**Two-axis disc holder with tool store for a desktop dental mill**

**Who and why**
- Dental laboratories cut crowns and bridges dry from discs of pre-sintered zirconia, wax or PMMA.
- Our mill needs a unit that presents both faces of the disc at an angle and keeps tools at hand.

**Goals**
- Turn the disc a full turn each way about a front-to-back axis; tilt it 20° each way about a left-to-right axis.
- Steps of 0.02° or finer; play at most 1 arc minute; axes cross within 0.05 mm.
- Turn the disc over within 5 s.
- Withstand a cutting force of 30 N anywhere on the disc.
- Store five tools, and signal when the earthed spindle sets a tool tip on a length sensor.

**Must fit**
- Discs: rim 98 to 100 mm, 10 mm high; body 95 mm, up to 25 mm high.
- Our clamping cap, inside thread M105 x 1.5.
- Tools: 4 mm shank, 40 to 55 mm long, 10 mm stop ring.
- The mill's slide: pad 180 x 120 mm, 8 mm high, four M4 threads on 133 x 93 mm.
- The mill's two stepper drivers: 24 V, 1 A a phase.

**Limits**
- 340 mm wide, 270 mm deep, 170 mm above the pad, at every tilt, without cables.
- Mass 6 kg.
- Abrasive dust, air jets, up to 40 °C. No lubrication by the user.

**Business**
- 1,000 units a year.
- Factory cost at most €900; tooling at most €8,000 in all.
- We are a machine builder with our own machining and assembly. Regional suppliers offer casting, moulding, sheet metal, forging, extrusion, printing, grinding and coating.

The designer's answer:

**What the cutter asks of each axis**

A is the full-turn axis, front to back. B is the tilt axis. A force of 30 N at the disc's rim gives 30 x 0.050 = 1.5 N·m, and a shaft seal adds about 0.1 N·m. B also carries the unbalance of whatever hangs on it, estimated at 1 N·m, so it needs about 2.6 N·m.

**Which axis sits inside which**

1. **The full turn goes inside, the tilt outside.** The A drive reaches 153 mm from the crossing of the axes. If the outer axis made full turns, that drive would sweep a circle 306 mm high, against a limit of 170 mm. Inside, only the ring and its two short shafts turn, with a swing radius of 59 mm. It clears the frame's side walls by 17 mm and the base by 16 mm.

2. **The ring is held at both ends.** A ring carried only from behind would leave the front of the disc 148 mm from the reducer's face. One arc minute of yield there would move the rim 0.04 mm. A closed frame with a front pivot avoids this and costs one wall and two small bearings.

3. **The frame is 180 x 176 x 42 mm, in 6061-T6.** Its opening is 152 mm square and leaves 3 mm beyond the ring's lugs. The metal fills about 0.31 dm³. In steel it would weigh about 1.6 kg more and take the 5.0 kg unit past 6 kg.

**Fine steps from a small motor**

4. **Strain wave reducers, 100:1.** The drivers suit a NEMA 17 motor of 0.13 N·m, which is far too weak without a gear. A 1.8° motor gives 1.8 / 100 = 0.018° a step; 50:1 would give 0.036° and fail. Simple planetary gears usually have several arc minutes of play. Half a turn in 5 s needs 600 rpm at the motor on average, and more at its peak.

5. **The motor lies beside the reducer, joined by a 1:1 belt.** In line, reducer, coupling and motor take about 27 + 20 + 23 = 70 mm. Side by side, the drive ends 47 mm from the mounting face. The longer drive would leave only about 3 mm of the 270 mm depth. Both axes use the same reducer, motor, belt, pulleys, bracket, sensor and flag, which serves the cost aim.

6. **Open loop, homed by a flag.** An optical sensor on each output finds zero. Encoders would add cost and need other drivers.

7. **Slit hubs clamp the 10 mm output shafts.** A key would add play. An M4 class 12.9 screw is estimated to hold 13 N·m, against about 9 N·m from a stalled motor; both are to be tested.

**A pin that ends the tilt**

8. A 5 mm hardened pin in the right support runs in an arched track in the frame and stops it at ±22°. At 9 N·m and 28 mm radius it takes 320 N. With 5.5 mm from the support to the middle of the contact, it bends at 320 x 5.5 / 12.3 = about 143 MPa.

**Holding the disc**

9. The chuck ring is stainless 303. Its seat is 100.2 mm across and its bore 95.2 mm. The rim stands 2 mm above the ring, so the cap pinches the disc and not the ring. Dowels in both lugs put the ring on the axis.

**Keeping dust out and bearings quiet**

10. The idle bearings are sealed 698 types, preloaded by 20 N wave springs. Their seats are bored 18.97 to 18.98 mm. The smallest 19 mm bearing measures 18.991 mm, so at least 0.011 mm of grip remains. If the motors warm the frame to 47 °C, the aluminium gives back 19 x 27 x 11.6e-6 = 0.006 mm.

11. Greased lip seals run on the stainless hubs where the shafts leave the drives. Sheet housings shut in belts and motors, with foam strips at the rear drive.

**Tools on the side without a motor**

12. The left support carries no drive, so its 30 mm wide top holds five pockets at 17 mm pitch and the length sensor. Tools on the frame would tilt with it. A rubber ring grips each shank lightly and a 4.1 mm guide keeps it upright. A window below leaves 74 mm under the pocket floors.

13. The sensor is a hardened pin in an aluminium cap, insulated by two acetal bushes. The tool tip closes a circuit through the earthed spindle.

**Two supports and one straight axis**

14. Each support sits on one dowel in the 301 x 122 x 8 mm base and can swing slightly. The frame's own shafts line both up before the base screws are tightened. This spares a line-bored housing.

**How it is made at 1,000 a year**

- Frame, base, supports, drive mount: milled aluminium. A casting die for the frame would use much of the €8,000, and every bearing seat would still need boring. Inside corners are rounded for the cutter.
- Ring, drive shafts, pivot, trunnions: turned stainless 303, then milled and drilled. Bearing journals are ground.
- Pockets, spring post, sensor cap, pin and bushes: turned from bar. The pin is hardened and ground.
- Housings, covers, brackets, flags: laser cut, and folded where needed, with one inside bend radius. This needs no press tools. Clinch nuts give the thin sheet its threads.
- Bought: reducers, motors, belts, pulleys, bearings, seals, springs, sensors, dowels, screws, glands and connectors.

**Order of assembly**

1. Press the bearings into the frame, with the wave spring between the front pair. Insert the front pivot.
2. Press in the seal and dowel the drive mount on. Push the drive head through from inside, fit its flag, bolt the reducer on and tighten the clamp through the key hole below.
3. Fit the home sensor, ring, under-plate, rear housing, motor and belt.
4. Build the B drive on the right support and set it on the base, screws loose.
5. Lock the frame to the drive trunnion with two screws.
6. Build the magazine on the left support, slide its trunnion into the frame's bearing and drive the dowel in. Now tighten the six base screws.
7. Lay the cables, test travel and homing, and close the covers.

**Check against the brief**

- Full turn each way: met; A has no stop, and the mill's control limits it.
- Tilt 20° each way: met; the stop is at 22°.
- Step: met, 0.018° against 0.02°.
- Play of 1 arc minute, axes crossing within 0.05 mm, turning over in 5 s: to be tested.
- Cutting force: to be tested; about 4.5 N·m is estimated at each axis, against 1.6 and 2.6.
- Five tools: met; 10 mm stop rings fit the 10.5 mm pockets, and a 55 mm tool hangs clear in 74 mm.
- Length signal: to be tested.
- Discs: met for 100 mm rims; 98 mm rims to be tested. Centred by its body, a 98 mm rim rests on about 0.9 mm of ledge, but on 0.4 mm or less across the 20 mm wide notches at the two lugs. If it tips or chips there, the notches must be narrowed.
- Cap thread: met, M105 x 1.5.
- Slide: met. Screw heads lie outside the pad, and the tilted rear housing dips 2.4 mm below the base, against 8 mm.
- Drivers: met, 24 V and 1 A motors.
- Size: met, 302 mm wide, about 244 mm deep and 150 mm high over the whole tilt, against 340, 270 and 170 mm.
- Mass: met, 5.0 kg against 6 kg.
- Dust, air jets, heat and no lubrication: sealed and greased for life; life under air jets at 40 °C to be tested.
- Cost and tooling: not costed; both must be added up from quotes before release, against €900 and €8,000. Shared drives, open-loop motors and tool-free sheet work serve them.

Trade-offs I accept:

- Only their press fit holds the front bearings' outer rings against the spring, so every seat must be gauged.
- The seal's entry bore leaves 2 mm of frame above and below it.
- A stall loads the reducer above its rated 5 N·m, though below its 11 N·m peak.
- Motor current alone holds both angles; there is no brake. Whether the B gear holds the unbalance of about 1 N·m when power fails stays open; if it doesn't, B needs a brake.
- Ring and frame must be level before a key reaches the hub clamps.

design.py (build123d, millimetres) builds the pieces and their assembly, and ends with product, the parts list, where each made piece names the folder of its shop programs. Its other words: bodies: what moves as one, the first standing still; joins: how the copies of a body hold; joints: a tree, each at 0 in the pose drawn; stops: copies that meet at the end of a range; couples: gears, screws, belts and cables; order: each copy with the way it comes from, and how far; show: about six seconds of the product at work; part_of: the larger machine; yearly: how many are made in a year; spec: the ratings, loads, sizes and flows of such a product; harnesses: wires and cables with their ends, holds and runs, cut to length; tolerances: datums, sizes and fits that matter, by piece. Part 1 of 2:

FILE: design.py
"""Two-axis rotary unit with tool magazine, for a dry dental mill."""
import math

from build123d import *


# Screws and fits
CLEAR = {2.5: 2.9, 3: 3.4, 4: 4.5}
SINK_D, SINK_H = 6, 3.3  # counterbore for M3
PRESS, SLIP = 0.02, 0.02
COVER_HOLE, CLINCH_HOLE = 4, 4.2  # M3 through a bent sheet; seat of an M3 clinch nut
DOWEL_D, DOWEL_L, DOWEL_HOLE = 4, 12, 8
WASHER_T, WIDE_WASHER_T = 0.5, 0.8
TAPPED = {2.5: 7.5, 3: 7, 4: 11}  # usual depth of a blind tapped hole
DATUM_D, DATUM_H = 10, 4.5

# Sheet
COVER_T, WALL_T, BEND_R = 0.91, 1.52, 1.5
FOLD = WALL_T + BEND_R
LIP, SEAM, CORNER = 12.5, 0.3, 3

# Base. Fixed pieces are measured from its top, under the crossing of the axes.
BASE_X, BASE_Y, BASE_T = (-130, 171), (-57, 65), 8
HEAD_H = 4  # off the mill, the unit stands on its screw heads
# In the mill it lies on a pad, 200 x 122 at most and 5 high at least, which clears these heads and the tilted rear housing
FIXING_AT = [(x, y) for x in (-66.5, 66.5) for y in (-42, 51)]
FIXING_SINK_D, FIXING_SINK_H = 8, 4
LEFT_BOLTS = [(-115, -42), (-115, 46)]
RIGHT_BOLTS = [(x, y) for x in (100, 152) for y in (-15, 26)]
LEFT_DOWEL, RIGHT_DOWEL = (-118, 3), (142, 0)  # each support swings into line on one dowel; the right one lies at its slot's end
BASE_SLOTS = [((133, 0), 22, 4.05), ((151, 5), 8, 3.5)]  # middle, length, width
SPARE_AT, SPARE_D = (-115, 56), 6
DUCT_SCREWS, PANEL_BOLTS = [(-57, 59), (57, 59)], [(164.5, -45), (164.5, 58)]
REBATE_X, REBATE_W, REBATE_H, REBATE_R = (-121, 118), 3, 6, 3  # way of the sensor wire
DUCT_Y = (55.5, 69)

# Axes
AXIS_Z, POSE, TILT_STOP = 75, -7.5, 22
STOP_R, STOP_D, STOP_L, STOP_X = 28, 5, 20, 86  # stop pin
TRACK_W, TRACK_H = 5.8, 5  # its track in the frame
TRACK_ARC = TILT_STOP - math.degrees((TRACK_W - STOP_D) / 2 / STOP_R)

# Left support, magazine and tool sensor
LEFT_X, LEFT_H = (BASE_X[0], -100), 85
WINDOW_Y, WINDOW_Z, WINDOW_R = (-41, 48), (13, 63), 7
NOTCH, NOTCH_Z, NOTCH_R = [(-123, -47), (-140, -47), (-140, -73), (-103, -73), (-103, -57), (-114, -57)], 56, 7
FRONT_TAPS = [(-106, 43.5), (-106, 72)]
LEFT_DATUMS = [(-106, -51), (-106, 58.5)]
LUG_X, LUG_Z, LUG_DEPTH, LUG_R = (-128, -103), (37, 70), 14, 2.5  # room for the sensor's lug
GROOVE_X, GROOVE_W, GROOVE_H = -115, 6, 5
WIRE_COVER_SCREWS, WIRE_COVER_CORNER, WIRE_COVER_TAPPED = [(-104.5, 5), (-123, 25), (-110, 77)], 5, 12
POCKET_X, POCKET_PITCH, POCKETS = -120, 17, 5
POCKET_AT = [(POCKET_X, (k - (POCKETS - 1) / 2) * POCKET_PITCH) for k in range(POCKETS)]
POCKET_D, POCKET_H, POCKET_BORE, POCKET_FLOOR, SHANK_HOLE = 13, 11.5, 10.5, 5, 4.3  # for 4 mm shanks
FUNNEL_W, FUNNEL_H = 0.8, 1.4  # lead-in for the holder, and again for the shank
RIM_D, RIM_H, GRIP_D, GRIP_H, POCKET_PLAY = 15, 3, 7.4, 2.4, 0.06
TOOL_HOLE = 4.1  # long guide under each pocket, which keeps the shank upright
PLATE_W, PLATE_L, PLATE_HOLE, PLATE_SINK = 20, 94, 13.7, 5.5  # countersink ISO 15065 for M2.5
PLATE_SCREWS = [(side * 6.5, k * POCKET_PITCH) for side, row in ((-1, (-2.5, -0.5, 1.5, 2.5)), (1, (-2.5, -1.5, 0.5, 2.5))) for k in row]
SENSOR_AT = (POCKET_X, 57.5)
CAP_D, CAP_H, CAP_CONE = 15, 12, 4
TIP_D, TIP_L, TIP_IN, TIP_EDGE, TIP_PRESS = 4.5, 6.5, 4, 0.6, 0.025
BUSH_D, BUSH_BORE, BUSH_L, BUSH_RIM, BUSH_T = 6, 3.2, 7, 11, 1  # one from above and one from below

# Frame. Tilting pieces are measured from the crossing of the axes.
FRAME_X, FRAME_Y, FRAME_Z, FRAME_R = 90, 88, 21, 38  # half sizes
INSIDE, INSIDE_R, FRAME_EDGE, CHIN = 76, 28, 1, 5
PORT_X, PORT_D = -58, 35
FRAME_DATUMS = [(-83, 0), (83, 0), (-83, 81)]
LOCK_X, LOCK_Y, LOCK_TAPPED = 85.5, 10, 9
SOCKET_Y, SOCKET_Z, SOCKET_H, SOCKET_R = 18, (-17, 8), 9, 4  # takes the trunnion's flat
POST_Y, POST_D, POST_L, POST_STUD, POST_EYE, POST_EYE_Z = -38, 7, 7, 7, 1.6, 4.5
POST_RELIEF_D, POST_RELIEF_W = 3, 1.5
PATCH_W, PATCH_T, PATCH_Z = 30, 0.5, -2
FOAM_W, FOAM_T = 5, 2.5  # dust strips along the rear housing
UNDER_SCREWS, UNDER_TIP, UNDER_W = [(-83, 80), (83, 80)], -55, 10
UNDER_ENDS = [(side * (FRAME_X - UNDER_W / 2), UNDER_TIP + UNDER_W / 2) for side in (-1, 1)]  # screwed flush

# Idle bearings, 698: 8 x 19 x 6
JOURNAL_D, RACE_D, BEARING_D, BEARING_W = 8, 11.5, 19, 6
FLANGE_D, FLANGE_T, SHOULDER_D = 22, 1.5, 11
BEARING_FIT, JOURNAL_FIT = 0.03, 0.01  # seats and ground journals (g6) are this much under size
SEAT_BAND = 0.01  # the seats lie within P6, so that the aluminium still grips when warm; the bearings are C4 for it
WAVE_GAP, WAVE_FREE = 1.5, 4.3  # wave springs: on the idle trunnion's shoulder, and between the two front bearings
COLLAR_D, COLLAR_FLATS, COLLAR_T, SHANK_L, SHANK_SEAT = 26, 20, 3, 10, 12
IDLE_SHOULDER = -FRAME_X - FLANGE_T - WAVE_GAP - LEFT_X[1]
IDLE_END = IDLE_SHOULDER + 9
PIVOT_SHOULDER = INSIDE - FLANGE_T - 0.5  # stands clear of its bearing
LEAD = 0.5  # chamfer on shaft ends

# Chuck ring, for dental discs: rim 98 to 100 x 10, body 95
SEAT_D, SEAT_Z, RING_BORE = 100.2, -5, 95.2
SEAT_MOUTH, BORE_MOUTH, MOUTH_H = 101.4, 96, 1  # lead-ins for the disc's rim and body
THREAD_D, THREAD_PITCH, RING_TOP, RING_LEAD = 105, 1.5, 3, 0.8
RELIEF_D, RELIEF_W = 102.8, 2.65
RING_D, RING_Z, RING_FLARE = 114, (-15, -10), 108  # flared below to clear the spindle
EAR_W, EAR_Y, EAR_R = 30, 73, 7
KEY_W, KEY_Y, KEY_R = 20, 48.6, 3
EAR_SCREW_X, EAR_SCREW_Y, BLOCK_TOP = 11, 68.5, 5.5
EAR_DOWEL_Y = 67  # a dowel in each ear puts the ring on the axis
HEAD_Y, PIVOT_Y, PIVOT_W, PIVOT_R = 62, 60, 32, 2

# Drives. Each is measured from its reducer's mounting face, z toward the belt, y up.
RATIO = 100
PILOT_D, PILOT_H, REDUCER_W, REDUCER_T, REDUCER_L, REDUCER_TAPPED = 35, 2, 41, 8, 27, 10
REDUCER_BOLTS = [tuple(p.position)[:2] for p in PolarLocations(46 / 2, 4, 45)]
BRACKET_BOLTS = [tuple(p.position)[:2] for p in PolarLocations(24 / 2, 4, 45)]
OUTPUT_D, OUTPUT_END, SHAFT_D, SHAFT_END, FLAT = 10, -18, 5, 47, 0.5
HEAD_D, HEAD_Z, HUB_D, HUB_Z, HUB_BORE, NECK_D, NECK_Z = 34.6, -21, 28, -9.5, OUTPUT_D + 0.01, 22, -6
SLIT_W, CUT_Z = 2, (-16.8, -16)  # a slit and a cut halfway across free the jaw that clamps the reducer's shaft
CLAMP_X, CLAMP_Y, CLAMP_Z, CLAMP_SINK, KEY_HOLE = 8.5, 4.5, -12.7, 7.5, 3.8  # its M4 screw, class 12.9, at 4.5 N m; holds 13 N m
LAND_D, LAND_Z, SEAL_D, SEAL_Z = 30, -18.5, 37, (-20.7, -16.7)  # lip seal 30 x 37 x 4, greased, on the stainless hub
SEAL_WAY_D, SEAL_WAY_H = SEAL_D + 2 * LEAD, 6  # in the frame, so that the seal passes the key hole untouched
STEP_D, STEP_Z, NOSE_D, NOSE_PLAY, UNDERCUT_D, UNDERCUT_W = 31, -21.5, 17, 0.06, 16.4, 1.1
FLAG_R, FLAG_SCREWS = 16.5, [(-3.5, -7.2), (3.5, -7.2)]
EYE_X, EYE_W, EYE_Z, EYE_SCREW, EYE_PLUG = (12, 33), 8, (-8.5, -2.5), 24, 30.5  # home sensor
EYE_SLOT, EYE_SLOT_END = 8.1, 45
MOTOR_X, MOTOR_Y, MOTOR_W, MOTOR_L, SPIGOT_D = 48, -14, 42, 23, 22  # NEMA 17
MOTOR_BOLTS = [tuple(p.position)[:2] for p in GridLocations(31, 31, 2, 2)]
MOTOR_PLUG = (27, 0, 8)
BRACKET_T, TAKE_UP, BRACKET_SLOTS = 2.28, 2, BRACKET_BOLTS[:3]  # the fourth hole lies under the belt
PULLEY_D, PULLEY_Z, PULLEY_HUB, BELT_W = 12.22, 30.5, 7.5, 6
MOUNT_T, MOUNT_Z = 10, (-28, 19.3)
TAB_ROOM_W, TAB_ROOM_Z, TAB_ROOM_R = 12, 15, 3.5  # in the mount, for the rear housing's tabs and nuts
MOUNT_DOWELS, MOUNT_SLOT, MOUNT_BOLTS = [(-28, 0), (-70, 0)], (6, 4.05), [(27, -10), (-79, -10)]
RIGHT_T, RIGHT_Y, RIGHT_H, FOOT_END, FOOT_H, FOOT_R = 22, (-25, 34), 96, 158, 12, 10
A_FACE = FRAME_Y + MOUNT_T

# Side housing and its cover
SIDE_X, SIDE_BACK, SIDE_TOP = (92, 172), 93, 97
SIDE_LINE = [(SIDE_BACK, SIDE_TOP), (-38, SIDE_TOP), (BASE_Y[0], 38.5), (BASE_Y[0], SEAM)]
SIDE_SCREW_X, TOP_SCREW_Y, LOW_SCREW_Z = (99.5, 164.5), (-31, 85), 7
WALL_SCREWS = [(y, z) for y in (-20, 20) for z in (7, 37)]
PANEL_SCREW_Z = (39, 87)
DRIVER_X, DRIVER_W, DRIVER_SLOPE = 167.5, 8, (14, 42)  # notches in the end panel's lips, over its foot screws
NUT_ROOM = (166.5, 31)  # corner of its notch round the gland's nut
GLAND_X, GLAND_Z, GLAND_HOLE, CABLE_D = 154, 16, 16.6, 7.5
STRAP_W, STRAP_T, STRAP_ROOM = 3.6, 1.2, 2 * CABLE_D  # cable tie
RIGHT_X = SIDE_X[0] + WALL_T
B_FACE = RIGHT_X + RIGHT_T
NOSE_Z, TONGUE_Z = (FRAME_X - SOCKET_H - B_FACE, INSIDE - B_FACE), (INSIDE - A_FACE, HEAD_Y - A_FACE)  # ends of the drive shafts

# Rear housing and its cover
REAR_X, REAR_TOP, REAR_BACK = (-36, 90), 22, 149
REAR_LINE = [(REAR_BACK, -23), (REAR_BACK, 12), (123, REAR_TOP), (FRAME_Y + 2 * SEAM, REAR_TOP)]
PAN_LINE = [(A_FACE, -5.5), (A_FACE, -52.5), (REAR_BACK - COVER_T, -32), (REAR_BACK - COVER_T, -14)]
REAR_TOP_SCREWS, REAR_BACK_SCREWS = [(-29.5, 98), (83.5, 98)], [(-25.5, -18.5), (79.5, -18.5)]
TAB_START, TAB_END, BUSHING_AT, BUSHING_D = 93.4, 118, (133, 8), 11
PAN_X, MOUNT_X = (REAR_X[0] + 2, REAR_X[1] - 2), (WALL_T - REAR_X[1], -WALL_T - REAR_X[0])
TIE_Y, TIE_Z = FRAME_Y + MOUNT_T / 2, 9.5  # screws through the side walls into the drive mount

# Places
UP, DOWN = (Align.CENTER, Align.CENTER, Align.MIN), (Align.CENTER, Align.CENTER, Align.MAX)
TO_RIGHT, TO_LEFT, TO_FRONT, TO_FLOOR = Plane.YZ.location, Rot(0, -90, 0), Plane.XZ.location, Rot(180, 0, 0)
TO_REAR = Plane((0, 0, 0), (-1, 0, 0), (0, 1, 0)).location
DECK = Pos(0, 0, HEAD_H + BASE_T)
CROSS = DECK * Pos(0, 0, AXIS_Z)
TILT = CROSS * Rot(POSE, 0, 0)
A_DRIVE, B_DRIVE = TILT * Pos(0, A_FACE, 0) * TO_REAR, CROSS * Pos(B_FACE, 0, 0) * TO_RIGHT
DRIVES = [A_DRIVE, B_DRIVE]
OUTPUTS = [A_DRIVE * Rot(0, 0, 180), B_DRIVE * Rot(0, 0, POSE)]
EYES = [A_DRIVE, B_DRIVE * Rot(0, 0, -90)]
MOTORS = [A_DRIVE * Pos(-MOTOR_X, MOTOR_Y) * Rot(0, 0, 180), B_DRIVE * Pos(MOTOR_X, MOTOR_Y)]
SENSOR = DECK * Pos(*SENSOR_AT, 0)
PIVOT = TILT * TO_FRONT
FLANGED = [TILT * Pos(-FRAME_X - FLANGE_T, 0, 0) * TO_RIGHT, PIVOT * Pos(0, 0, INSIDE - FLANGE_T)]
WAVES = [FLANGED[0] * Pos(0, 0, -WAVE_GAP), FLANGED[1] * Pos(0, 0, BEARING_W)]
FOAMS = [TILT * Pos(0, FRAME_Y + FOAM_W / 2, MOUNT_Z[1]), TILT * Pos(0, FRAME_Y, MOUNT_Z[0] + FOAM_W / 2) * TO_FRONT]
LUG_STACK = [SENSOR * Pos(0, 0, LUG_Z[1] - sum((BUSH_T, WIDE_WASHER_T, WASHER_T)[:k])) * TO_FLOOR for k in range(4)]
GLAND = DECK * Pos(GLAND_X, SIDE_BACK, GLAND_Z) * TO_REAR
TIES = [Pos(x, TIE_Y, TIE_Z) * facing for x, facing in zip(REAR_X, (TO_LEFT, TO_RIGHT))]
BUSHING = TILT * Pos(REAR_X[1], *BUSHING_AT) * TO_RIGHT


def lying(x, y, z, heading):
    """A place on a cable behind the unit: z runs toward the cable's end, turned left from the rear by heading."""
    return Pos(x, y, z) * Rot(0, 0, heading) * TO_REAR


LOOSE_GLANDS = [lying(50, 320, 11, 65) * TO_FLOOR, lying(78, 181, 11, -60) * TO_FLOOR]  # for the mill's wall
COIL_TIE = lying(105, 258, 11, 20)  # binds both turns of both cables
MOTOR_PLUGS = [lying(-130, 392, 2.85, 90), lying(5, 384, 2.85, 70)]
BRANCH_PLUG = lying(-2, 330, 2.65, 120)
HOME_PLUG, SIGNAL_PLUG, EARTH_LUG = lying(-98, 410, 2.25, 65), lying(16, 358, 2.25, 75), lying(-118, 326, 1.5, 130)


def span(u, v, radius=0):
    """A rectangle between two pairs of limits."""
    width, height = abs(u[1] - u[0]), abs(v[1] - v[0])
    with BuildSketch(mode=Mode.PRIVATE) as sketch, Locations((sum(u) / 2, sum(v) / 2)):
        RectangleRounded(width, height, radius) if radius else Rectangle(width, height)
    return sketch.sketch


def pad(plane, face, height):
    extrude(plane * face, height, dir=plane.z_dir)


def pocket(plane, face, depth):
    extrude(plane * face, depth, dir=-plane.z_dir, mode=Mode.SUBTRACT)


def holes(plane, points, d, depth):
    """Holes into a plane, against its normal; along it if depth is negative."""
    with Locations(*[plane.location * Pos(*p, -depth / 2) for p in points]):
        Cylinder(d / 2, abs(depth), mode=Mode.SUBTRACT)


def countersinks(places):
    """Holes through a wall for M2.5 countersunk screws."""
    with Locations(*places):
        CounterSinkHole(CLEAR[2.5] / 2, PLATE_SINK / 2, WALL_T, counter_sink_angle=90)


def turned(profile):
    """A body of revolution about z from its (diameter, z) corners."""
    revolve(Face(Wire.make_polygon([(d / 2, 0, z) for d, z in profile])), Axis.Z)


def inset(line, by):
    """The corners of a polyline, moved to its left."""
    corners = [Vector(p) for p in line]
    normals = [(b - a).normalized().rotate(Axis.Z, 90) for a, b in zip(corners, corners[1:])]
    pairs = zip(normals[:1] + normals, normals + normals[-1:])
    return [tuple(p + (m + n) * (by / (1 + m.dot(n))))[:2] for p, (m, n) in zip(corners, pairs)]


def strip(line, t):
    """The section of a sheet that bends to the left, from its outer face."""
    inner = inset(line, t)
    with BuildSketch(mode=Mode.PRIVATE) as sketch:
        with BuildLine():
            FilletPolyline(*line, radius=BEND_R + t)
            FilletPolyline(*inner, radius=BEND_R)
            Line(line[0], inner[0])
            Line(line[-1], inner[-1])
        make_face()
    return sketch.sketch


def flange(x, way, a, b, length=FOLD):
    """Folds a flange along x off the edge a to b of a wall whose outer face is at x; the wall lies left of the edge."""
    a, b = Vector(x + way * FOLD, *a), Vector(x + way * FOLD, *b)
    along = (b - a).normalized()
    with BuildSketch(mode=Mode.PRIVATE) as section:
        Circle(FOLD)
        Circle(BEND_R, mode=Mode.SUBTRACT)
        add(span((0, FOLD + 1), (-FOLD - 1, 0)), mode=Mode.INTERSECT)
        if length > FOLD:
            add(span((BEND_R, FOLD), (0, length - FOLD)))
    plane = Plane(a + along * SEAM, along.cross(Vector(1, 0, 0)), along * -way)
    pad(plane, section.sketch, -way * ((b - a).length - 2 * SEAM))


def across_x(x):
    return Plane.YZ.offset(x)


def across_y(y):
    """The plane at y, seen from the front."""
    return Plane.XZ.offset(-y)


def level(z):
    return Plane.XY.offset(z)


def make_base():
    with BuildPart() as base:
        pad(level(-BASE_T), span(BASE_X, BASE_Y), BASE_T)
        holes(Plane.XY, FIXING_AT + LEFT_BOLTS + RIGHT_BOLTS, CLEAR[4], BASE_T)
        holes(Plane.XY, FIXING_AT, FIXING_SINK_D, FIXING_SINK_H)
        holes(Plane.XY, DUCT_SCREWS + PANEL_BOLTS, 3, BASE_T)
        holes(Plane.XY, [LEFT_DOWEL], DOWEL_D + SLIP, BASE_T)
        holes(Plane.XY, [SPARE_AT], SPARE_D, BASE_T)
        with BuildSketch():
            for middle, length, width in BASE_SLOTS:
                with Locations(middle):
                    SlotOverall(length, width)
        extrude(amount=-BASE_T, mode=Mode.SUBTRACT)
        pocket(Plane.XY, rebate(), REBATE_H)
    return base.part


def rebate():
    return span(REBATE_X, (BASE_Y[1] - REBATE_W, BASE_Y[1] + 2 * REBATE_W), REBATE_R)


def notch():
    with BuildSketch(mode=Mode.PRIVATE) as sketch:
        Polygon(*NOTCH, align=None)
        fillet(sketch.vertices(), NOTCH_R)
    return sketch.sketch


def groove():
    return span((GROOVE_X - GROOVE_W / 2, GROOVE_X + GROOVE_W / 2), (-GROOVE_W, LUG_Z[0] + GROOVE_W), GROOVE_W / 2 - 0.5)


def make_left_support():
    top, inner, rear = level(LEFT_H), across_x(LEFT_X[1]), across_y(BASE_Y[1])
    with BuildPart() as support:
        pad(Plane.XY, span(LEFT_X, BASE_Y), LEFT_H)
        pocket(inner, span(WINDOW_Y, WINDOW_Z, WINDOW_R), LEFT_X[1] - LEFT_X[0])
        pocket(top, notch(), LEFT_H - NOTCH_Z)
        holes(top, POCKET_AT, RIM_D, RIM_H)
        holes(top, POCKET_AT, TOOL_HOLE, LEFT_H - WINDOW_Z[1] + WINDOW_R)
        holes(top, [(POCKET_X + x, y) for x, y in PLATE_SCREWS], 2.5, TAPPED[2.5])
        holes(top, LEFT_DATUMS, DATUM_D, DATUM_H)
        holes(top, [SENSOR_AT], BUSH_D, LEFT_H - LUG_Z[1])
        holes(inner, [(0, AXIS_Z)], JOURNAL_D, SHANK_SEAT)
        holes(across_y(BASE_Y[0]), FRONT_TAPS, 4, TAPPED[4])
        pocket(rear, span(LUG_X, LUG_Z, LUG_R), -LUG_DEPTH)
        pocket(rear, groove(), -GROOVE_H)
        holes(rear, WIRE_COVER_SCREWS, 3, -WIRE_COVER_TAPPED)
        holes(Plane.XY, LEFT_BOLTS, 4, -TAPPED[4])
        holes(Plane.XY, [LEFT_DOWEL], DOWEL_D - PRESS, -DOWEL_HOLE)
    return support.part


def eye_slot():
    return span((0, EYE_SLOT_END), (-EYE_SLOT / 2, EYE_SLOT / 2), 3)


def right_outline():
    with BuildSketch(mode=Mode.PRIVATE) as sketch:
        add(span((RIGHT_X, FOOT_END), (0, RIGHT_H)))
        add(span((B_FACE, 2 * FOOT_END), (FOOT_H, 2 * RIGHT_H), FOOT_R), mode=Mode.SUBTRACT)
    return sketch.sketch


def make_right_support():
    face = Plane(Pos(B_FACE, 0, AXIS_Z) * TO_RIGHT)
    with BuildPart() as support:
        pad(across_y(RIGHT_Y[1]), right_outline(), RIGHT_Y[1] - RIGHT_Y[0])
        holes(face, [(0, 0)], PILOT_D, RIGHT_T)
        holes(face, REDUCER_BOLTS, 3, REDUCER_TAPPED)
        holes(across_x(RIGHT_X), [(0, AXIS_Z)], SEAL_D, -RIGHT_T - SEAL_Z[1])
        holes(across_x(RIGHT_X), [(STOP_R, AXIS_Z)], STOP_D - PRESS, RIGHT_X - STOP_X - STOP_L)
        holes(level(RIGHT_H), [(B_FACE + CLAMP_Z, CLAMP_X)], KEY_HOLE, RIGHT_H - AXIS_Z)  # to the clamp screw, with the frame level
        pocket(face, Rot(0, 0, -90) * eye_slot(), -EYE_Z[0])
        holes(face, [(0, -EYE_SCREW)], 2.5, MOUNT_T + TAPPED[2.5])
        holes(across_x(RIGHT_X), WALL_SCREWS, 3, -TAPPED[3])
        holes(Plane.XY, RIGHT_BOLTS, 4, -FOOT_H)
        holes(Plane.XY, [RIGHT_DOWEL], DOWEL_D - PRESS, -FOOT_H)
    return support.part


def frame_outline():
    with BuildSketch(mode=Mode.PRIVATE) as sketch:
        Rectangle(2 * FRAME_X, 2 * FRAME_Y)
        fillet(sketch.vertices().group_by(Axis.Y)[0], FRAME_R)
    return sketch.sketch


def frame_opening():
    return span((-INSIDE, INSIDE), (-INSIDE, INSIDE), INSIDE_R)


def track():
    with BuildSketch(mode=Mode.PRIVATE) as sketch:
        SlotArc(Edge.make_circle(STOP_R, start_angle=-TRACK_ARC, end_angle=TRACK_ARC), TRACK_W)
    return sketch.sketch


def make_frame():
    top, right, left = level(FRAME_Z), across_x(FRAME_X), across_x(-FRAME_X)
    rear = Plane(Pos(0, FRAME_Y, 0) * TO_REAR)
    with BuildPart() as frame:
        pad(level(-FRAME_Z), frame_outline() - frame_opening(), 2 * FRAME_Z)
        chamfer(frame.faces().sort_by(Axis.Z)[-1].inner_wires()[0].edges(), FRAME_EDGE)
        chamfer(frame.faces().sort_by(Axis.Z)[-1].outer_wire().edges(), FRAME_EDGE / 2)
        with BuildSketch(Plane.YZ), Locations((-FRAME_Y, -FRAME_Z)):
            RegularPolygon(CHIN, 4)
        extrude(amount=FRAME_X, both=True, mode=Mode.SUBTRACT)
        holes(top, FRAME_DATUMS, DATUM_D, DATUM_H)
        holes(across_y(-FRAME_Y), [(0, 0)], BEARING_D - BEARING_FIT, FRAME_Y - INSIDE)
        holes(left, [(0, 0)], BEARING_D - BEARING_FIT, INSIDE - FRAME_X)
        holes(left, [(POST_Y, 0)], 4, -TAPPED[4])
        holes(right, [(0, 0)], NOSE_D, FRAME_X - INSIDE)
        pocket(right, span((-SOCKET_Y, SOCKET_Y), SOCKET_Z, SOCKET_R), SOCKET_H)
        pocket(right, track(), TRACK_H)
        with Locations((LOCK_X, -LOCK_Y, FRAME_Z), (LOCK_X, LOCK_Y, FRAME_Z)):
            CounterBoreHole(CLEAR[3] / 2, SINK_D / 2, SINK_H, FRAME_Z)
        holes(rear, [(0, 0)], PILOT_D, FRAME_Y - INSIDE)
        holes(rear, [(0, 0)], SEAL_D, -MOUNT_T - SEAL_Z[0])
        holes(rear, [(0, 0)], SEAL_WAY_D, SEAL_WAY_H)
        with Locations(rear.offset(-SEAL_WAY_H)):
            Cone(SEAL_D / 2, SEAL_WAY_D / 2, LEAD, align=DOWN, mode=Mode.SUBTRACT)
        holes(level(-FRAME_Z), [(CLAMP_X, A_FACE + CLAMP_Z)], KEY_HOLE, -FRAME_Z)  # to the clamp screw; the under plate shuts it
        holes(rear, [(-PORT_X, 0)], PORT_D, FRAME_Y - INSIDE + INSIDE_R)
        holes(rear, REDUCER_BOLTS + MOUNT_BOLTS, 3, REDUCER_TAPPED)
        holes(rear, [(EYE_SCREW, 0)], 2.5, TAPPED[2.5])
        holes(rear, MOUNT_DOWELS, DOWEL_D - PRESS, DOWEL_HOLE)
        holes(level(-FRAME_Z), UNDER_SCREWS, 3, -TAPPED[3])
        holes(level(-FRAME_Z), UNDER_ENDS, 2.5, -TAPPED[2.5])
    return frame.part


def mount_outline():
    return span(MOUNT_X, MOUNT_Z, 1)


def tab_rooms():
    return [span((x - TAB_ROOM_W, x + TAB_ROOM_W), (TAB_ROOM_Z, MOUNT_Z[1] + TAB_ROOM_R + 1), TAB_ROOM_R) for x in MOUNT_X]


def make_drive_mount():
    with BuildPart() as mount:
        pad(level(-MOUNT_T), mount_outline(), MOUNT_T)
        for room in tab_rooms():
            pocket(Plane.XY, room, MOUNT_T - FOAM_W)
        holes(Plane.XY, [(0, 0)], PILOT_D, MOUNT_T)
        holes(Plane.XY, REDUCER_BOLTS + MOUNT_BOLTS, CLEAR[3], MOUNT_T)
        holes(Plane.XY, MOUNT_DOWELS[:1], DOWEL_D + SLIP, MOUNT_T)
        with BuildSketch(), Locations(MOUNT_DOWELS[1]):
            SlotOverall(*MOUNT_SLOT)
        extrude(amount=-MOUNT_T, mode=Mode.SUBTRACT)
        for x, way in zip(MOUNT_X, (-1, 1)):
            holes(across_x(x), [(TIE_Z, -MOUNT_T / 2)], 2.5, way * TAPPED[2.5])
        holes(Plane.XY, [(EYE_SCREW, 0)], CLEAR[2.5], MOUNT_T)
        pocket(Plane.XY, eye_slot(), -EYE_Z[0])
    return mount.part


def ring_outline():
    with BuildSketch(mode=Mode.PRIVATE) as sketch:
        Circle(RING_D / 2)
        RectangleRounded(EAR_W, 2 * EAR_Y, 1)
        fillet([v for v in sketch.vertices() if RING_D / 4 < abs(v.Y) < RING_D / 2], EAR_R)
    return sketch.sketch


def make_chuck_ring():
    relief = RING_Z[1] + RELIEF_W
    with BuildPart() as ring:
        pad(level(RING_Z[0]), ring_outline(), RING_Z[1] - RING_Z[0])
        turned([(0, RING_Z[1]), (RELIEF_D, RING_Z[1]), (RELIEF_D, relief), (THREAD_D, relief),
                (THREAD_D, RING_TOP - RING_LEAD), (THREAD_D - 2 * RING_LEAD, RING_TOP), (0, RING_TOP)])
        with Locations((0, 0, RING_TOP)):
            CounterBoreHole(RING_BORE / 2, SEAT_D / 2, RING_TOP - SEAT_Z)
        for z, d, mouth in ((RING_TOP, SEAT_D, SEAT_MOUTH), (SEAT_Z, RING_BORE, BORE_MOUTH)):
            with Locations((0, 0, z)):
                Cone(d / 2, mouth / 2, MOUTH_H, align=DOWN, mode=Mode.SUBTRACT)
        with Locations((0, 0, RING_Z[0])):
            Cone(RING_FLARE / 2, RING_BORE / 2, RING_Z[1] - RING_Z[0], align=UP, mode=Mode.SUBTRACT)
        pocket(level(SEAT_Z), span((-KEY_W / 2, KEY_W / 2), (-KEY_Y, KEY_Y), KEY_R), SEAT_Z - RING_Z[0])
        with GridLocations(2 * EAR_SCREW_X, 2 * EAR_SCREW_Y, 2, 2):
            Hole(3 / 2)
        with GridLocations(0, 2 * EAR_DOWEL_Y, 1, 2):
            Hole((DOWEL_D + SLIP) / 2)
    return ring.part


def hub_profile():
    """From a drive shaft's end: the neck for the flag, the clamp, and the lead-in to the seal's land."""
    return [(NECK_D, NECK_Z), (NECK_D, HUB_Z), (HUB_D, HUB_Z), (HUB_D, CUT_Z[0]), (LAND_D, LAND_Z)]


def hub(nose):
    """The end of a drive shaft that is clamped on a reducer's shaft"""
    turned([(0, OUTPUT_END), (HUB_BORE, OUTPUT_END), (HUB_BORE, NECK_Z), *hub_profile(), *nose, (0, nose[-1][1])])
    pocket(level(NECK_Z), span((0, HUB_D), (-SLIT_W / 2, SLIT_W / 2)), NECK_Z - CUT_Z[0])
    pocket(level(CUT_Z[1]), span((-HUB_D, HUB_D), (0, HUB_D)), CUT_Z[1] - CUT_Z[0])
    for y, d, depth in ((CLAMP_Y, CLAMP_SINK, HUB_D / 2), (0, CLEAR[4], CLAMP_Y), (0, 4, -HUB_D / 2)):
        holes(across_y(y), [(CLAMP_X, CLAMP_Z)], d, depth)
    holes(level(NECK_Z), FLAG_SCREWS, 2.5, TAPPED[2.5])


def make_drive_head():
    """Its y points down, toward the ring's ear and the frame's key hole."""
    wall, end = TONGUE_Z
    with BuildPart() as head:
        hub([(LAND_D, HEAD_Z), (HEAD_D, HEAD_Z), (HEAD_D, end)])
        for limits in ((-HEAD_D, -BLOCK_TOP), (-RING_Z[1], HEAD_D)):
            pocket(level(wall), span((-HEAD_D, HEAD_D), limits), wall - end)
        with Locations(*[Pos(x, -BLOCK_TOP, EAR_SCREW_Y - A_FACE) * TO_FRONT for x in (-EAR_SCREW_X, EAR_SCREW_X)]):
            CounterBoreHole(CLEAR[3] / 2, SINK_D / 2, SINK_H)
        holes(across_y(-RING_Z[1]), [(0, EAR_DOWEL_Y - A_FACE)], DOWEL_D - PRESS, -DOWEL_HOLE)
    return head.part


def make_drive_trunnion():
    floor, end = NOSE_Z
    with BuildPart() as trunnion:
        hub([(LAND_D, STEP_Z), (STEP_D, STEP_Z), (STEP_D, floor), (UNDERCUT_D, floor), (UNDERCUT_D, floor - UNDERCUT_W),
             (NOSE_D - NOSE_PLAY, floor - UNDERCUT_W), (NOSE_D - NOSE_PLAY, end)])
        pocket(level(floor), span((-STEP_D, STEP_D), (SOCKET_Z[1], STEP_D)), -SOCKET_H - LEAD)
        holes(across_y(SOCKET_Z[1]), [(x, LOCK_X - B_FACE) for x in (-LOCK_Y, LOCK_Y)], 3, -LOCK_TAPPED)
    return trunnion.part


def pivot_block(end=EAR_Y):
    with BuildSketch(mode=Mode.PRIVATE) as sketch:
        add(span((-PIVOT_W / 2, PIVOT_W / 2), (PIVOT_Y, end)))
        fillet(sketch.vertices().group_by(Axis.Y)[0], PIVOT_R)
    return sketch.sketch


def journal(root, shoulder, end, stock=0):
    """From its end inward: a seat on which a 698 bearing floats, and its shoulder."""
    d = JOURNAL_D - JOURNAL_FIT + 2 * stock
    return [(d - 2 * LEAD, end), (d, end - LEAD), (d, shoulder), (SHOULDER_D, shoulder), (SHOULDER_D, root)]


def make_front_pivot():
    with BuildPart() as pivot:
        pad(across_y(BLOCK_TOP), pivot_block(), BLOCK_TOP - RING_Z[1])
        turned([(0, FRAME_Y), *journal(EAR_Y, PIVOT_SHOULDER, FRAME_Y), (0, EAR_Y)])
        with Locations(*[Pos(x, BLOCK_TOP, EAR_SCREW_Y) * TO_REAR for x in (-EAR_SCREW_X, EAR_SCREW_X)]):
            CounterBoreHole(CLEAR[3] / 2, SINK_D / 2, SINK_H)
        holes(across_y(RING_Z[1]), [(0, EAR_DOWEL_Y)], DOWEL_D - PRESS, DOWEL_HOLE)
    return pivot.part


def make_idle_trunnion():
    shank = JOURNAL_D + PRESS
    with BuildPart() as trunnion:
        turned([(0, IDLE_END), *journal(COLLAR_T, IDLE_SHOULDER, IDLE_END), (COLLAR_D, COLLAR_T), (COLLAR_D, 0),
                (shank, 0), (shank, 1 - SHANK_L), (shank - LEAD, -SHANK_L), (0, -SHANK_L)])
        Box(COLLAR_D + 1, COLLAR_FLATS, 4 * IDLE_END, mode=Mode.INTERSECT)
    return trunnion.part


def make_spring_post():
    with BuildPart() as post:
        turned([(0, POST_L), (POST_D - 2 * LEAD, POST_L), (POST_D, POST_L - LEAD), (POST_D, 0), (POST_RELIEF_D, 0),
                (POST_RELIEF_D, -POST_RELIEF_W), (4, -POST_RELIEF_W), (4, LEAD - POST_STUD), (4 - 2 * LEAD, -POST_STUD), (0, -POST_STUD)])
        holes(across_x(POST_D / 2), [(0, POST_EYE_Z)], POST_EYE, POST_D)
    return post.part


def make_tool_pocket():
    rim = RIM_D - POCKET_PLAY
    with BuildPart() as sleeve:
        turned([(0, 0), (rim, 0), (rim, RIM_H), (POCKET_D, RIM_H), (POCKET_D, POCKET_H), (0, POCKET_H)])
        with Locations((0, 0, POCKET_H)):
            CounterBoreHole(SHANK_HOLE / 2, POCKET_BORE / 2, POCKET_H - POCKET_FLOOR)
        for z, d in ((POCKET_H, POCKET_BORE), (POCKET_FLOOR, SHANK_HOLE)):
            with Locations((0, 0, z)):
                Cone(d / 2, d / 2 + FUNNEL_W, FUNNEL_H, align=DOWN, mode=Mode.SUBTRACT)
        holes(Plane.XY, [(0, 0)], GRIP_D, -GRIP_H)
    return sleeve.part


def make_magazine_plate():
    with BuildPart() as plate:
        with BuildSketch():
            RectangleRounded(PLATE_W, PLATE_L, 1)
            with GridLocations(0, POCKET_PITCH, 1, POCKETS):
                Circle(PLATE_HOLE / 2, mode=Mode.SUBTRACT)
        extrude(amount=WALL_T)
        countersinks([(*p, WALL_T) for p in PLATE_SCREWS])
    return plate.part


def make_sensor_cap():
    with BuildPart() as cap:
        Cylinder(CAP_D / 2, CAP_H, align=UP)
        chamfer(cap.edges().sort_by(Axis.Z)[-1], CAP_CONE)
        with Locations((0, 0, CAP_H)):
            CounterBoreHole(3 / 2, TIP_D / 2, TIP_IN)
    return cap.part


def make_sensor_tip():
    with BuildPart() as tip:
        Cylinder((TIP_D + TIP_PRESS) / 2, TIP_L, align=UP)
        chamfer(tip.edges().filter_by(GeomType.CIRCLE), TIP_EDGE)
    return tip.part


def make_sensor_bush():
    d = BUSH_D + 2 * PRESS
    with BuildPart() as bush:
        turned([(BUSH_BORE, -BUSH_L), (d - LEAD, -BUSH_L), (d, 1 - BUSH_L), (d, 0), (BUSH_RIM, 0), (BUSH_RIM, BUSH_T), (BUSH_BORE, BUSH_T)])
    return bush.part


def make_motor_bracket():
    half = MOTOR_W / 2
    with BuildPart() as bracket:
        with BuildSketch() as sketch:
            add(span((-15, MOTOR_X - half + 6), (-15, 15)))
            add(span((MOTOR_X - half, MOTOR_X + half), (MOTOR_Y - half, MOTOR_Y + half)))
            fillet(sketch.vertices(), 2.5)
            with Locations((0, -10)):  # drops over the reducer's shaft
                SlotCenterToCenter(20, SHAFT_D + TAKE_UP + 2 * SEAM, rotation=90, mode=Mode.SUBTRACT)
            with Locations(*BRACKET_SLOTS):  # to tension the belt
                SlotCenterToCenter(TAKE_UP, CLEAR[3], mode=Mode.SUBTRACT)
            with Locations((MOTOR_X, MOTOR_Y)):  # NEMA 17 mount
                Circle((SPIGOT_D + 0.5) / 2, mode=Mode.SUBTRACT)
                with Locations(*MOTOR_BOLTS):
                    Circle(CLEAR[3] / 2, mode=Mode.SUBTRACT)
        extrude(amount=BRACKET_T / 2, both=True)
    return bracket.part


def make_home_flag():
    with BuildPart() as flag:
        with BuildSketch():
            Circle(FLAG_R)
            add(span((-FLAG_R - 1, 0), (-FLAG_R - 1, 0)), mode=Mode.INTERSECT)
            Circle(NECK_D / 2)
        extrude(amount=COVER_T)
        holes(level(COVER_T), [(0, 0)], OUTPUT_D + 2 * SEAM, COVER_T)
        holes(level(COVER_T), FLAG_SCREWS, CLEAR[2.5], COVER_T)
    return flag.part


def side_wall(x, way, back, bottom, lap):
    """A wall of the side housing, with lips for clinch nuts under the cover and a flange along its back."""
    top, brow, knee, toe = inset(SIDE_LINE, COVER_T + FOLD)
    corners = [(back - FOLD, bottom), (back - FOLD, top[1]), brow, knee, (toe[0], bottom)]
    pad(across_x(x), Face(Wire.make_polygon(corners)), way * WALL_T)
    for a, b, length in zip([(back - FOLD, FOLD), *corners[1:]], corners[1:], (lap, LIP, LIP, LIP)):
        flange(x, way, a, b, length)
    screw = SIDE_SCREW_X[way < 0]
    holes(level(SIDE_TOP), [(screw, y) for y in TOP_SCREW_Y], CLINCH_HOLE, FOLD)
    holes(across_y(BASE_Y[0]), [(screw, LOW_SCREW_Z)], CLINCH_HOLE, FOLD)
    return corners


def make_side_housing():
    back, start = across_y(SIDE_BACK), SIDE_X[0] + FOLD + WALL_T
    with BuildPart() as housing:
        side_wall(SIDE_X[0], 1, SIDE_BACK, 0, FOLD)
        pad(back, span((SIDE_X[0] + FOLD, SIDE_X[1]), (FOLD, SIDE_TOP - COVER_T - FOLD - SEAM)), WALL_T)
        pad(back, span((start, SIDE_X[1]), (FOLD, SIDE_TOP - COVER_T)), WALL_T)
        edge, corner, seam = BASE_Y[1] + SEAM, SIDE_BACK - FOLD, SIDE_X[0] + LIP + SEAM  # behind the base, a lip and a flap make the floor
        pocket(across_x(RIGHT_X), span((edge - LEAD, corner), (0, FOLD)), WALL_T)
        flange(SIDE_X[0], 1, (edge, FOLD), (corner, FOLD), LIP)
        pad(Plane.XY, span((SIDE_X[0] + FOLD + SEAM, seam - SEAM), (corner - 1, SIDE_BACK - WALL_T - SEAM)), WALL_T)
        pad(back, span((SIDE_X[0] + FOLD + SEAM, seam - LEAD - SEAM), (0, FOLD)), WALL_T)
        pad(across_x(seam), strip([(edge + SEAM, 0), (SIDE_BACK, 0), (SIDE_BACK, FOLD + 1)], WALL_T), SIDE_X[1] - LIP - SEAM - seam)
        pocket(level(SIDE_TOP), span(SIDE_X, (RIGHT_Y[0] - SEAM, RIGHT_Y[1] + SEAM)), COVER_T + FOLD + LEAD)  # the right support fills this gap in the lip
        holes(across_x(RIGHT_X), [(0, AXIS_Z)], STEP_D + 1, WALL_T)
        holes(across_x(RIGHT_X), [(STOP_R, AXIS_Z)], STOP_D + 1, WALL_T)
        holes(across_x(RIGHT_X), WALL_SCREWS, CLEAR[3], WALL_T)
        holes(back, [(SIDE_SCREW_X[1], z) for z in PANEL_SCREW_Z], COVER_HOLE, -WALL_T)
        holes(back, [(GLAND_X, GLAND_Z)], GLAND_HOLE, -WALL_T)
    return housing.part


def make_end_panel():
    back = across_y(SIDE_BACK - WALL_T)
    with BuildPart() as panel:
        corners = side_wall(SIDE_X[1], -1, SIDE_BACK - WALL_T, FOLD, LIP)
        flange(SIDE_X[1], -1, corners[-1], corners[0], LIP)
        pad(across_y(BASE_Y[0] + COVER_T), span((SIDE_X[1] - LIP, SIDE_X[1] - FOLD - 1), (WALL_T, FOLD + 1)), -WALL_T)
        holes(level(WALL_T), PANEL_BOLTS, CLEAR[3], WALL_T)
        holes(back, [(SIDE_SCREW_X[1], z) for z in PANEL_SCREW_Z], CLINCH_HOLE, -WALL_T)
        pocket(back, span((GLAND_X, NUT_ROOM[0]), (0, NUT_ROOM[1])), -WALL_T)
        y, (brow, knee) = PANEL_BOLTS[1][1], (Vector(0, *p) for p in SIDE_LINE[1:3])
        pocket(level(SIDE_TOP), span((SIDE_X[0], DRIVER_X), (y - DRIVER_W / 2, y + DRIVER_W / 2), 2), FOLD)
        pocket(Plane(brow, (1, 0, 0), Vector(1, 0, 0).cross(knee - brow)), span((SIDE_X[0], DRIVER_X), DRIVER_SLOPE, 2), -FOLD)
    return panel.part


def cover(line, limits):
    """A folded cover with its four corners clipped."""
    with BuildPart(mode=Mode.PRIVATE) as sheet:
        pad(across_x(limits[0]), strip(line, COVER_T), limits[1] - limits[0])
        chamfer([e for e in sheet.edges().filter_by(GeomType.LINE) if math.isclose(e.length, COVER_T, abs_tol=1e-4)], CORNER)
    return sheet.part


def make_side_cover():
    with BuildPart() as lid:
        add(cover(SIDE_LINE, SIDE_X))
        holes(level(SIDE_TOP), [(x, y) for x in SIDE_SCREW_X for y in TOP_SCREW_Y], COVER_HOLE, COVER_T)
        holes(across_y(BASE_Y[0]), [(x, LOW_SCREW_Z) for x in SIDE_SCREW_X], COVER_HOLE, COVER_T)
    return lid.part


def make_rear_housing():
    _, heel, toe, _ = inset(PAN_LINE, FOLD)
    _, eave, ridge, front = inset(REAR_LINE, COVER_T)
    (near, wall_top), _, _, (far, back_top) = PAN_LINE
    tab = [(TAB_END, front[1] - FOLD), (TAB_START, front[1] - FOLD)]
    relief = [(TAB_END + WALL_T, front[1]), (TAB_END + WALL_T, tab[0][1] - 1), (TAB_END, tab[0][1] - 1)]
    side = [(near, heel[1]), heel, toe, (far, toe[1] + 2), eave, ridge, *relief, *tab,
            (TAB_START, tab[0][1] - 1), (front[0], tab[0][1] - 1), (front[0], MOUNT_Z[0]), (near, MOUNT_Z[0])]
    with BuildPart() as housing:
        pad(across_x(REAR_X[0] + FOLD), strip(PAN_LINE, WALL_T), REAR_X[1] - REAR_X[0] - 2 * FOLD)
        pad(across_y(near), span(PAN_X, (heel[1] + 1, wall_top)), -WALL_T)
        pad(across_y(far), span(PAN_X, (toe[1] + 1, back_top)), WALL_T)
        for x, way in zip(REAR_X, (1, -1)):
            pad(across_x(x), Face(Wire.make_polygon(side)), way * WALL_T)
            flange(x, way, heel, toe)
            flange(x, way, *tab, LIP - 1)
        clear = REDUCER_W / 2 + 1
        pocket(across_y(near), span((-clear, clear), (-clear, clear), 2), WALL_T)
        holes(across_y(near), [(-x, z) for x, z in MOUNT_BOLTS], CLEAR[3], WALL_T)
        holes(across_y(far), REAR_BACK_SCREWS, CLINCH_HOLE, -WALL_T)
        holes(level(front[1]), REAR_TOP_SCREWS, CLINCH_HOLE, WALL_T)
        holes(across_x(REAR_X[1]), [BUSHING_AT], BUSHING_D, WALL_T)
        countersinks(TIES)
    return housing.part


def make_rear_cover():
    with BuildPart() as lid:
        add(cover(REAR_LINE, REAR_X))
        holes(level(REAR_TOP), REAR_TOP_SCREWS, COVER_HOLE, COVER_T)
        holes(across_y(REAR_BACK), REAR_BACK_SCREWS, COVER_HOLE, -COVER_T)
    return lid.part


def make_wire_duct():
    start, end = LEFT_X[1] + SEAM, SIDE_X[0] - SEAM
    with BuildPart() as duct:
        pad(across_x(start), strip([(DUCT_Y[1], -BASE_T), (DUCT_Y[1], COVER_T), (DUCT_Y[0], COVER_T)], COVER_T), end - start)
        pad(across_y(DUCT_Y[1]), span((end, BASE_X[1]), (-BASE_T, -BEND_R - LEAD)), COVER_T)
        holes(level(COVER_T), DUCT_SCREWS, CLEAR[3], COVER_T)
    return duct.part


def make_wire_cover():
    with BuildPart() as lid:
        with BuildSketch() as sketch:
            add(span(LEFT_X, (LEAD - BASE_T, LEFT_H - LEAD)))
            chamfer(sketch.vertices().group_by(Axis.X)[0], WIRE_COVER_CORNER)
        extrude(amount=COVER_T)
        holes(level(COVER_T), WIRE_COVER_SCREWS, CLEAR[3], COVER_T)
    return lid.part

def make_under_plate():
    inner = FRAME_X - UNDER_W
    with BuildPart() as plate:
        with BuildSketch() as sketch:
            add(span((-FRAME_X, FRAME_X), (UNDER_TIP + UNDER_W / 2, FRAME_Y - SEAM)))
            chamfer(sketch.vertices().group_by(Axis.Y)[-1], CORNER)
            add(span((-inner, inner), (-2 * FRAME_Y, INSIDE + 3), 20), mode=Mode.SUBTRACT)
            with Locations(*UNDER_ENDS):
                Circle(UNDER_W / 2)
        extrude(amount=WALL_T)
        holes(level(WALL_T), UNDER_SCREWS, CLEAR[3], WALL_T)
        countersinks([Pos(p) * TO_FLOOR for p in UNDER_ENDS])
    return plate.part


def make_bearing_patch():
    with BuildPart() as patch:
        with BuildSketch():
            RectangleRounded(PATCH_W, PATCH_W, CORNER)
        extrude(amount=PATCH_T)
    return patch.part



def make_reducer():
    with BuildPart() as reducer:
        with BuildSketch():
            Rectangle(REDUCER_W, REDUCER_W)
            Circle(54 / 2, mode=Mode.INTERSECT)
        extrude(amount=REDUCER_T)
        turned([(0, -PILOT_H), (PILOT_D - SLIP, -PILOT_H), (PILOT_D - SLIP, REDUCER_L), (0, REDUCER_L)])
        holes(level(REDUCER_T), REDUCER_BOLTS, CLEAR[3], REDUCER_T)
        holes(level(REDUCER_L), BRACKET_BOLTS, 3, 6)
        holes(level(REDUCER_L), [(0, 0)], SHAFT_D + 0.06, 10)
        holes(level(-PILOT_H), [(0, 0)], OUTPUT_D + 0.06, -16)
    return reducer.part


def make_shaft(d, root, end, flat_length=0):
    """A shaft, plain or with a flat at its end."""
    with BuildPart() as shaft:
        turned([(0, root), (d, root), (d, end), (0, end)])
        chamfer(shaft.edges().filter_by(GeomType.CIRCLE), 0.3)
        if flat_length:
            pocket(level(end), span((-d, d), (d / 2 - FLAT, d)), flat_length)
    return shaft.part


def make_motor():
    with BuildPart() as motor:
        with Locations((0, 0, REDUCER_L)):
            Box(MOTOR_W, MOTOR_W, MOTOR_L, align=DOWN)
            chamfer(motor.edges().filter_by(Axis.Z), 4)
            Cylinder(SPIGOT_D / 2, 2, align=UP)
        holes(level(REDUCER_L), MOTOR_BOLTS, 3, 4.5)
        holes(level(REDUCER_L + 2), [(0, 0)], SHAFT_D + 0.06, 22)
        with Locations(Pos(*MOTOR_PLUG) * TO_RIGHT):  # JST PH 6 socket
            Box(16, 6.5, 6, align=DOWN)
            Box(14, 4.7, 4.7, align=DOWN, mode=Mode.SUBTRACT)
    return motor.part


def make_pulley():
    with BuildPart() as pulley:
        turned([(SHAFT_D, 0), (16, 0), (16, PULLEY_HUB), (PULLEY_D, PULLEY_HUB), (PULLEY_D, 14.5), (16, 14.5), (16, 16), (SHAFT_D, 16)])
        holes(across_y(0), [(0, PULLEY_HUB / 2)], 3, 8)
    return pulley.part


def make_belt():
    with BuildPart() as belt:
        with BuildSketch():
            SlotCenterToCenter(math.hypot(MOTOR_X, MOTOR_Y), PULLEY_D + 1.26)
            SlotCenterToCenter(math.hypot(MOTOR_X, MOTOR_Y), PULLEY_D, mode=Mode.SUBTRACT)
        extrude(amount=BELT_W)
    return belt.part


def make_home_sensor():
    with BuildPart() as sensor:
        pad(across_y(EYE_W / 2), span(EYE_X, EYE_Z) - span((0, FLAG_R + 1), (EYE_Z[0] + 1.5, EYE_Z[1] - 1.5)), EYE_W)
        holes(level(EYE_Z[1]), [(EYE_SCREW, 0)], CLEAR[2.5], EYE_Z[1] - EYE_Z[0])
        with Locations((EYE_PLUG, 0, 2)):  # JST ZH 3 socket
            Box(5, EYE_W, 4.5, align=DOWN)
            Box(3.6, 6.2, 3.2, align=DOWN, mode=Mode.SUBTRACT)
    return sensor.part


def make_ring(bore, outside, height):
    with BuildPart() as ring:
        turned([(bore, 0), (outside, 0), (outside, height), (bore, height)])
    return ring.part


def ball_track(d):
    return [(d, BEARING_W), (d, BEARING_W - 2), (d + 3, BEARING_W - 2), (d + 3, 2), (d, 2), (d, 0)]


def make_inner_race():
    with BuildPart() as race:
        turned([(JOURNAL_D, 0), (JOURNAL_D, BEARING_W), *ball_track(RACE_D)])
    return race.part


def make_outer_race(flange_d):
    with BuildPart() as race:
        turned([(BEARING_D, 0), (BEARING_D, BEARING_W), *ball_track(RACE_D + 0.06)])
        turned([(BEARING_D - 1, 0), (flange_d, 0), (flange_d, FLANGE_T), (BEARING_D - 1, FLANGE_T)])
    return race.part


def make_o_ring(bore, cord):
    with BuildPart() as ring:
        Torus((bore + cord) / 2, cord / 2)
    return ring.part


def make_lip_seal():
    """Its lip points toward the dust."""
    face, back = SEAL_Z
    with BuildPart() as seal:
        turned([(SEAL_D, face), (SEAL_D, back), (LAND_D + 1, back), (LAND_D - 0.3, face + 1), (LAND_D + 1, face + 0.5),
                (LAND_D + 2.5, back - 1.2), (SEAL_D - 2.5, back - 1.2), (SEAL_D - 2.5, face)])
    return seal.part


def make_foam_strip():
    with BuildPart() as foam:
        pad(Plane.XY, span(PAN_X, (-FOAM_W / 2, FOAM_W / 2)), FOAM_T)
    return foam.part


def make_pin(d, length):
    with BuildPart() as pin:
        Cylinder(d / 2, length, align=UP)
        chamfer(pin.edges().filter_by(GeomType.CIRCLE), d / 10)
    return pin.part


def make_pull_dowel():
    with BuildPart() as pin:
        add(make_pin(DOWEL_D, DOWEL_L))
        holes(Plane.XY, [(0, 0)], 2.5, -DOWEL_L / 2)
    return pin.part


def hexagon(flats):
    with BuildSketch(mode=Mode.PRIVATE) as sketch:
        RegularPolygon(flats / 2, 6, major_radius=False)
    return sketch.sketch


def cross_recess(d, top):
    for turn in (0, 90):
        pocket(level(top), Rot(0, 0, turn) * span((-d / 2, d / 2), (-d / 8, d / 8)), d / 3)


def make_cap_screw(d, length):
    head, key = {2.5: (4.5, 2), 3: (5.5, 2.5), 4: (7, 3)}[d]
    with BuildPart() as screw:
        turned([(0, -length), (d, -length), (d, 0), (head, 0), (head, d), (0, d)])
        pocket(level(d), hexagon(key), d / 2)
    return screw.part


def make_hex_screw(d, length):
    with BuildPart() as screw:
        Cylinder(d / 2, length, align=DOWN)
        pad(Plane.XY, hexagon(5.5), 2)
    return screw.part


def make_pan_screw(d, length):
    head, height = {2.5: (5, 2.1), 3: (5.6, 2.4)}[d]
    with BuildPart() as screw:
        turned([(0, -length), (d, -length), (d, 0), (head, 0), (head, height), (0, height)])
        fillet(screw.edges().sort_by(Axis.Z)[-1], height / 2)
        cross_recess(d, height)
    return screw.part


def make_sunk_screw(d, length, head=4.7):
    with BuildPart() as screw:
        turned([(0, -length), (d, -length), (d, (d - PLATE_SINK) / 2), (head, (head - PLATE_SINK) / 2), (head, 0), (0, 0)])
        cross_recess(d, 0)
    return screw.part


def make_set_screw(d, length):
    with BuildPart() as screw:
        Cylinder(d / 2, length, align=DOWN)
        chamfer(screw.edges().sort_by(Axis.Z)[0], d / 8)
        pocket(Plane.XY, hexagon(d / 2), d / 2)
    return screw.part


def make_clinch_nut():
    with BuildPart() as nut:
        turned([(3, -0.9), (CLINCH_HOLE, -0.9), (CLINCH_HOLE, 0), (6.3, 0), (6.3, 1.5), (3, 1.5)])
    return nut.part


def make_gland():
    with BuildPart() as gland:
        turned([(0, -8), (16, -8), (16, 0), (15.2, 0), (15.2, 5.5), (21.2, 5.5), (21.2, 19), (15.2, 25), (0, 25)])
        pad(Plane.XY, hexagon(19), 3.5)
        Hole(CABLE_D / 2)
    return gland.part


def make_gland_nut():
    with BuildPart() as nut:
        pad(Plane.XY, hexagon(20), -4)
        Hole(16 / 2)
    return nut.part


def make_bushing():
    with BuildPart() as bushing:
        turned([(CABLE_D, 2), (13, 2), (13, 0), (BUSHING_D, 0), (BUSHING_D, -WALL_T), (BUSHING_D + 0.8, -WALL_T), (BUSHING_D - 1, -6), (CABLE_D, -6)])
    return bushing.part


def make_cable_tie():
    outside = STRAP_ROOM + 2 * STRAP_T
    with BuildPart() as tie:
        with BuildSketch():
            RectangleRounded(outside, outside, CABLE_D / 2 + STRAP_T)
            RectangleRounded(STRAP_ROOM, STRAP_ROOM, CABLE_D / 2, mode=Mode.SUBTRACT)
        extrude(amount=STRAP_W / 2, both=True)
        pad(across_x(STRAP_ROOM / 2), span((-3, 3), (-3, 3), 1), 4.5)
    return tie.part


def make_plug(ways, pitch, width, height):
    with BuildPart() as plug:
        Box(width, height, 7.5, align=UP)
        with Locations((0, 0, 7.5)), GridLocations(pitch, 0, ways, 1):
            Box(1, 1, 5, align=DOWN, mode=Mode.SUBTRACT)
    return plug.part
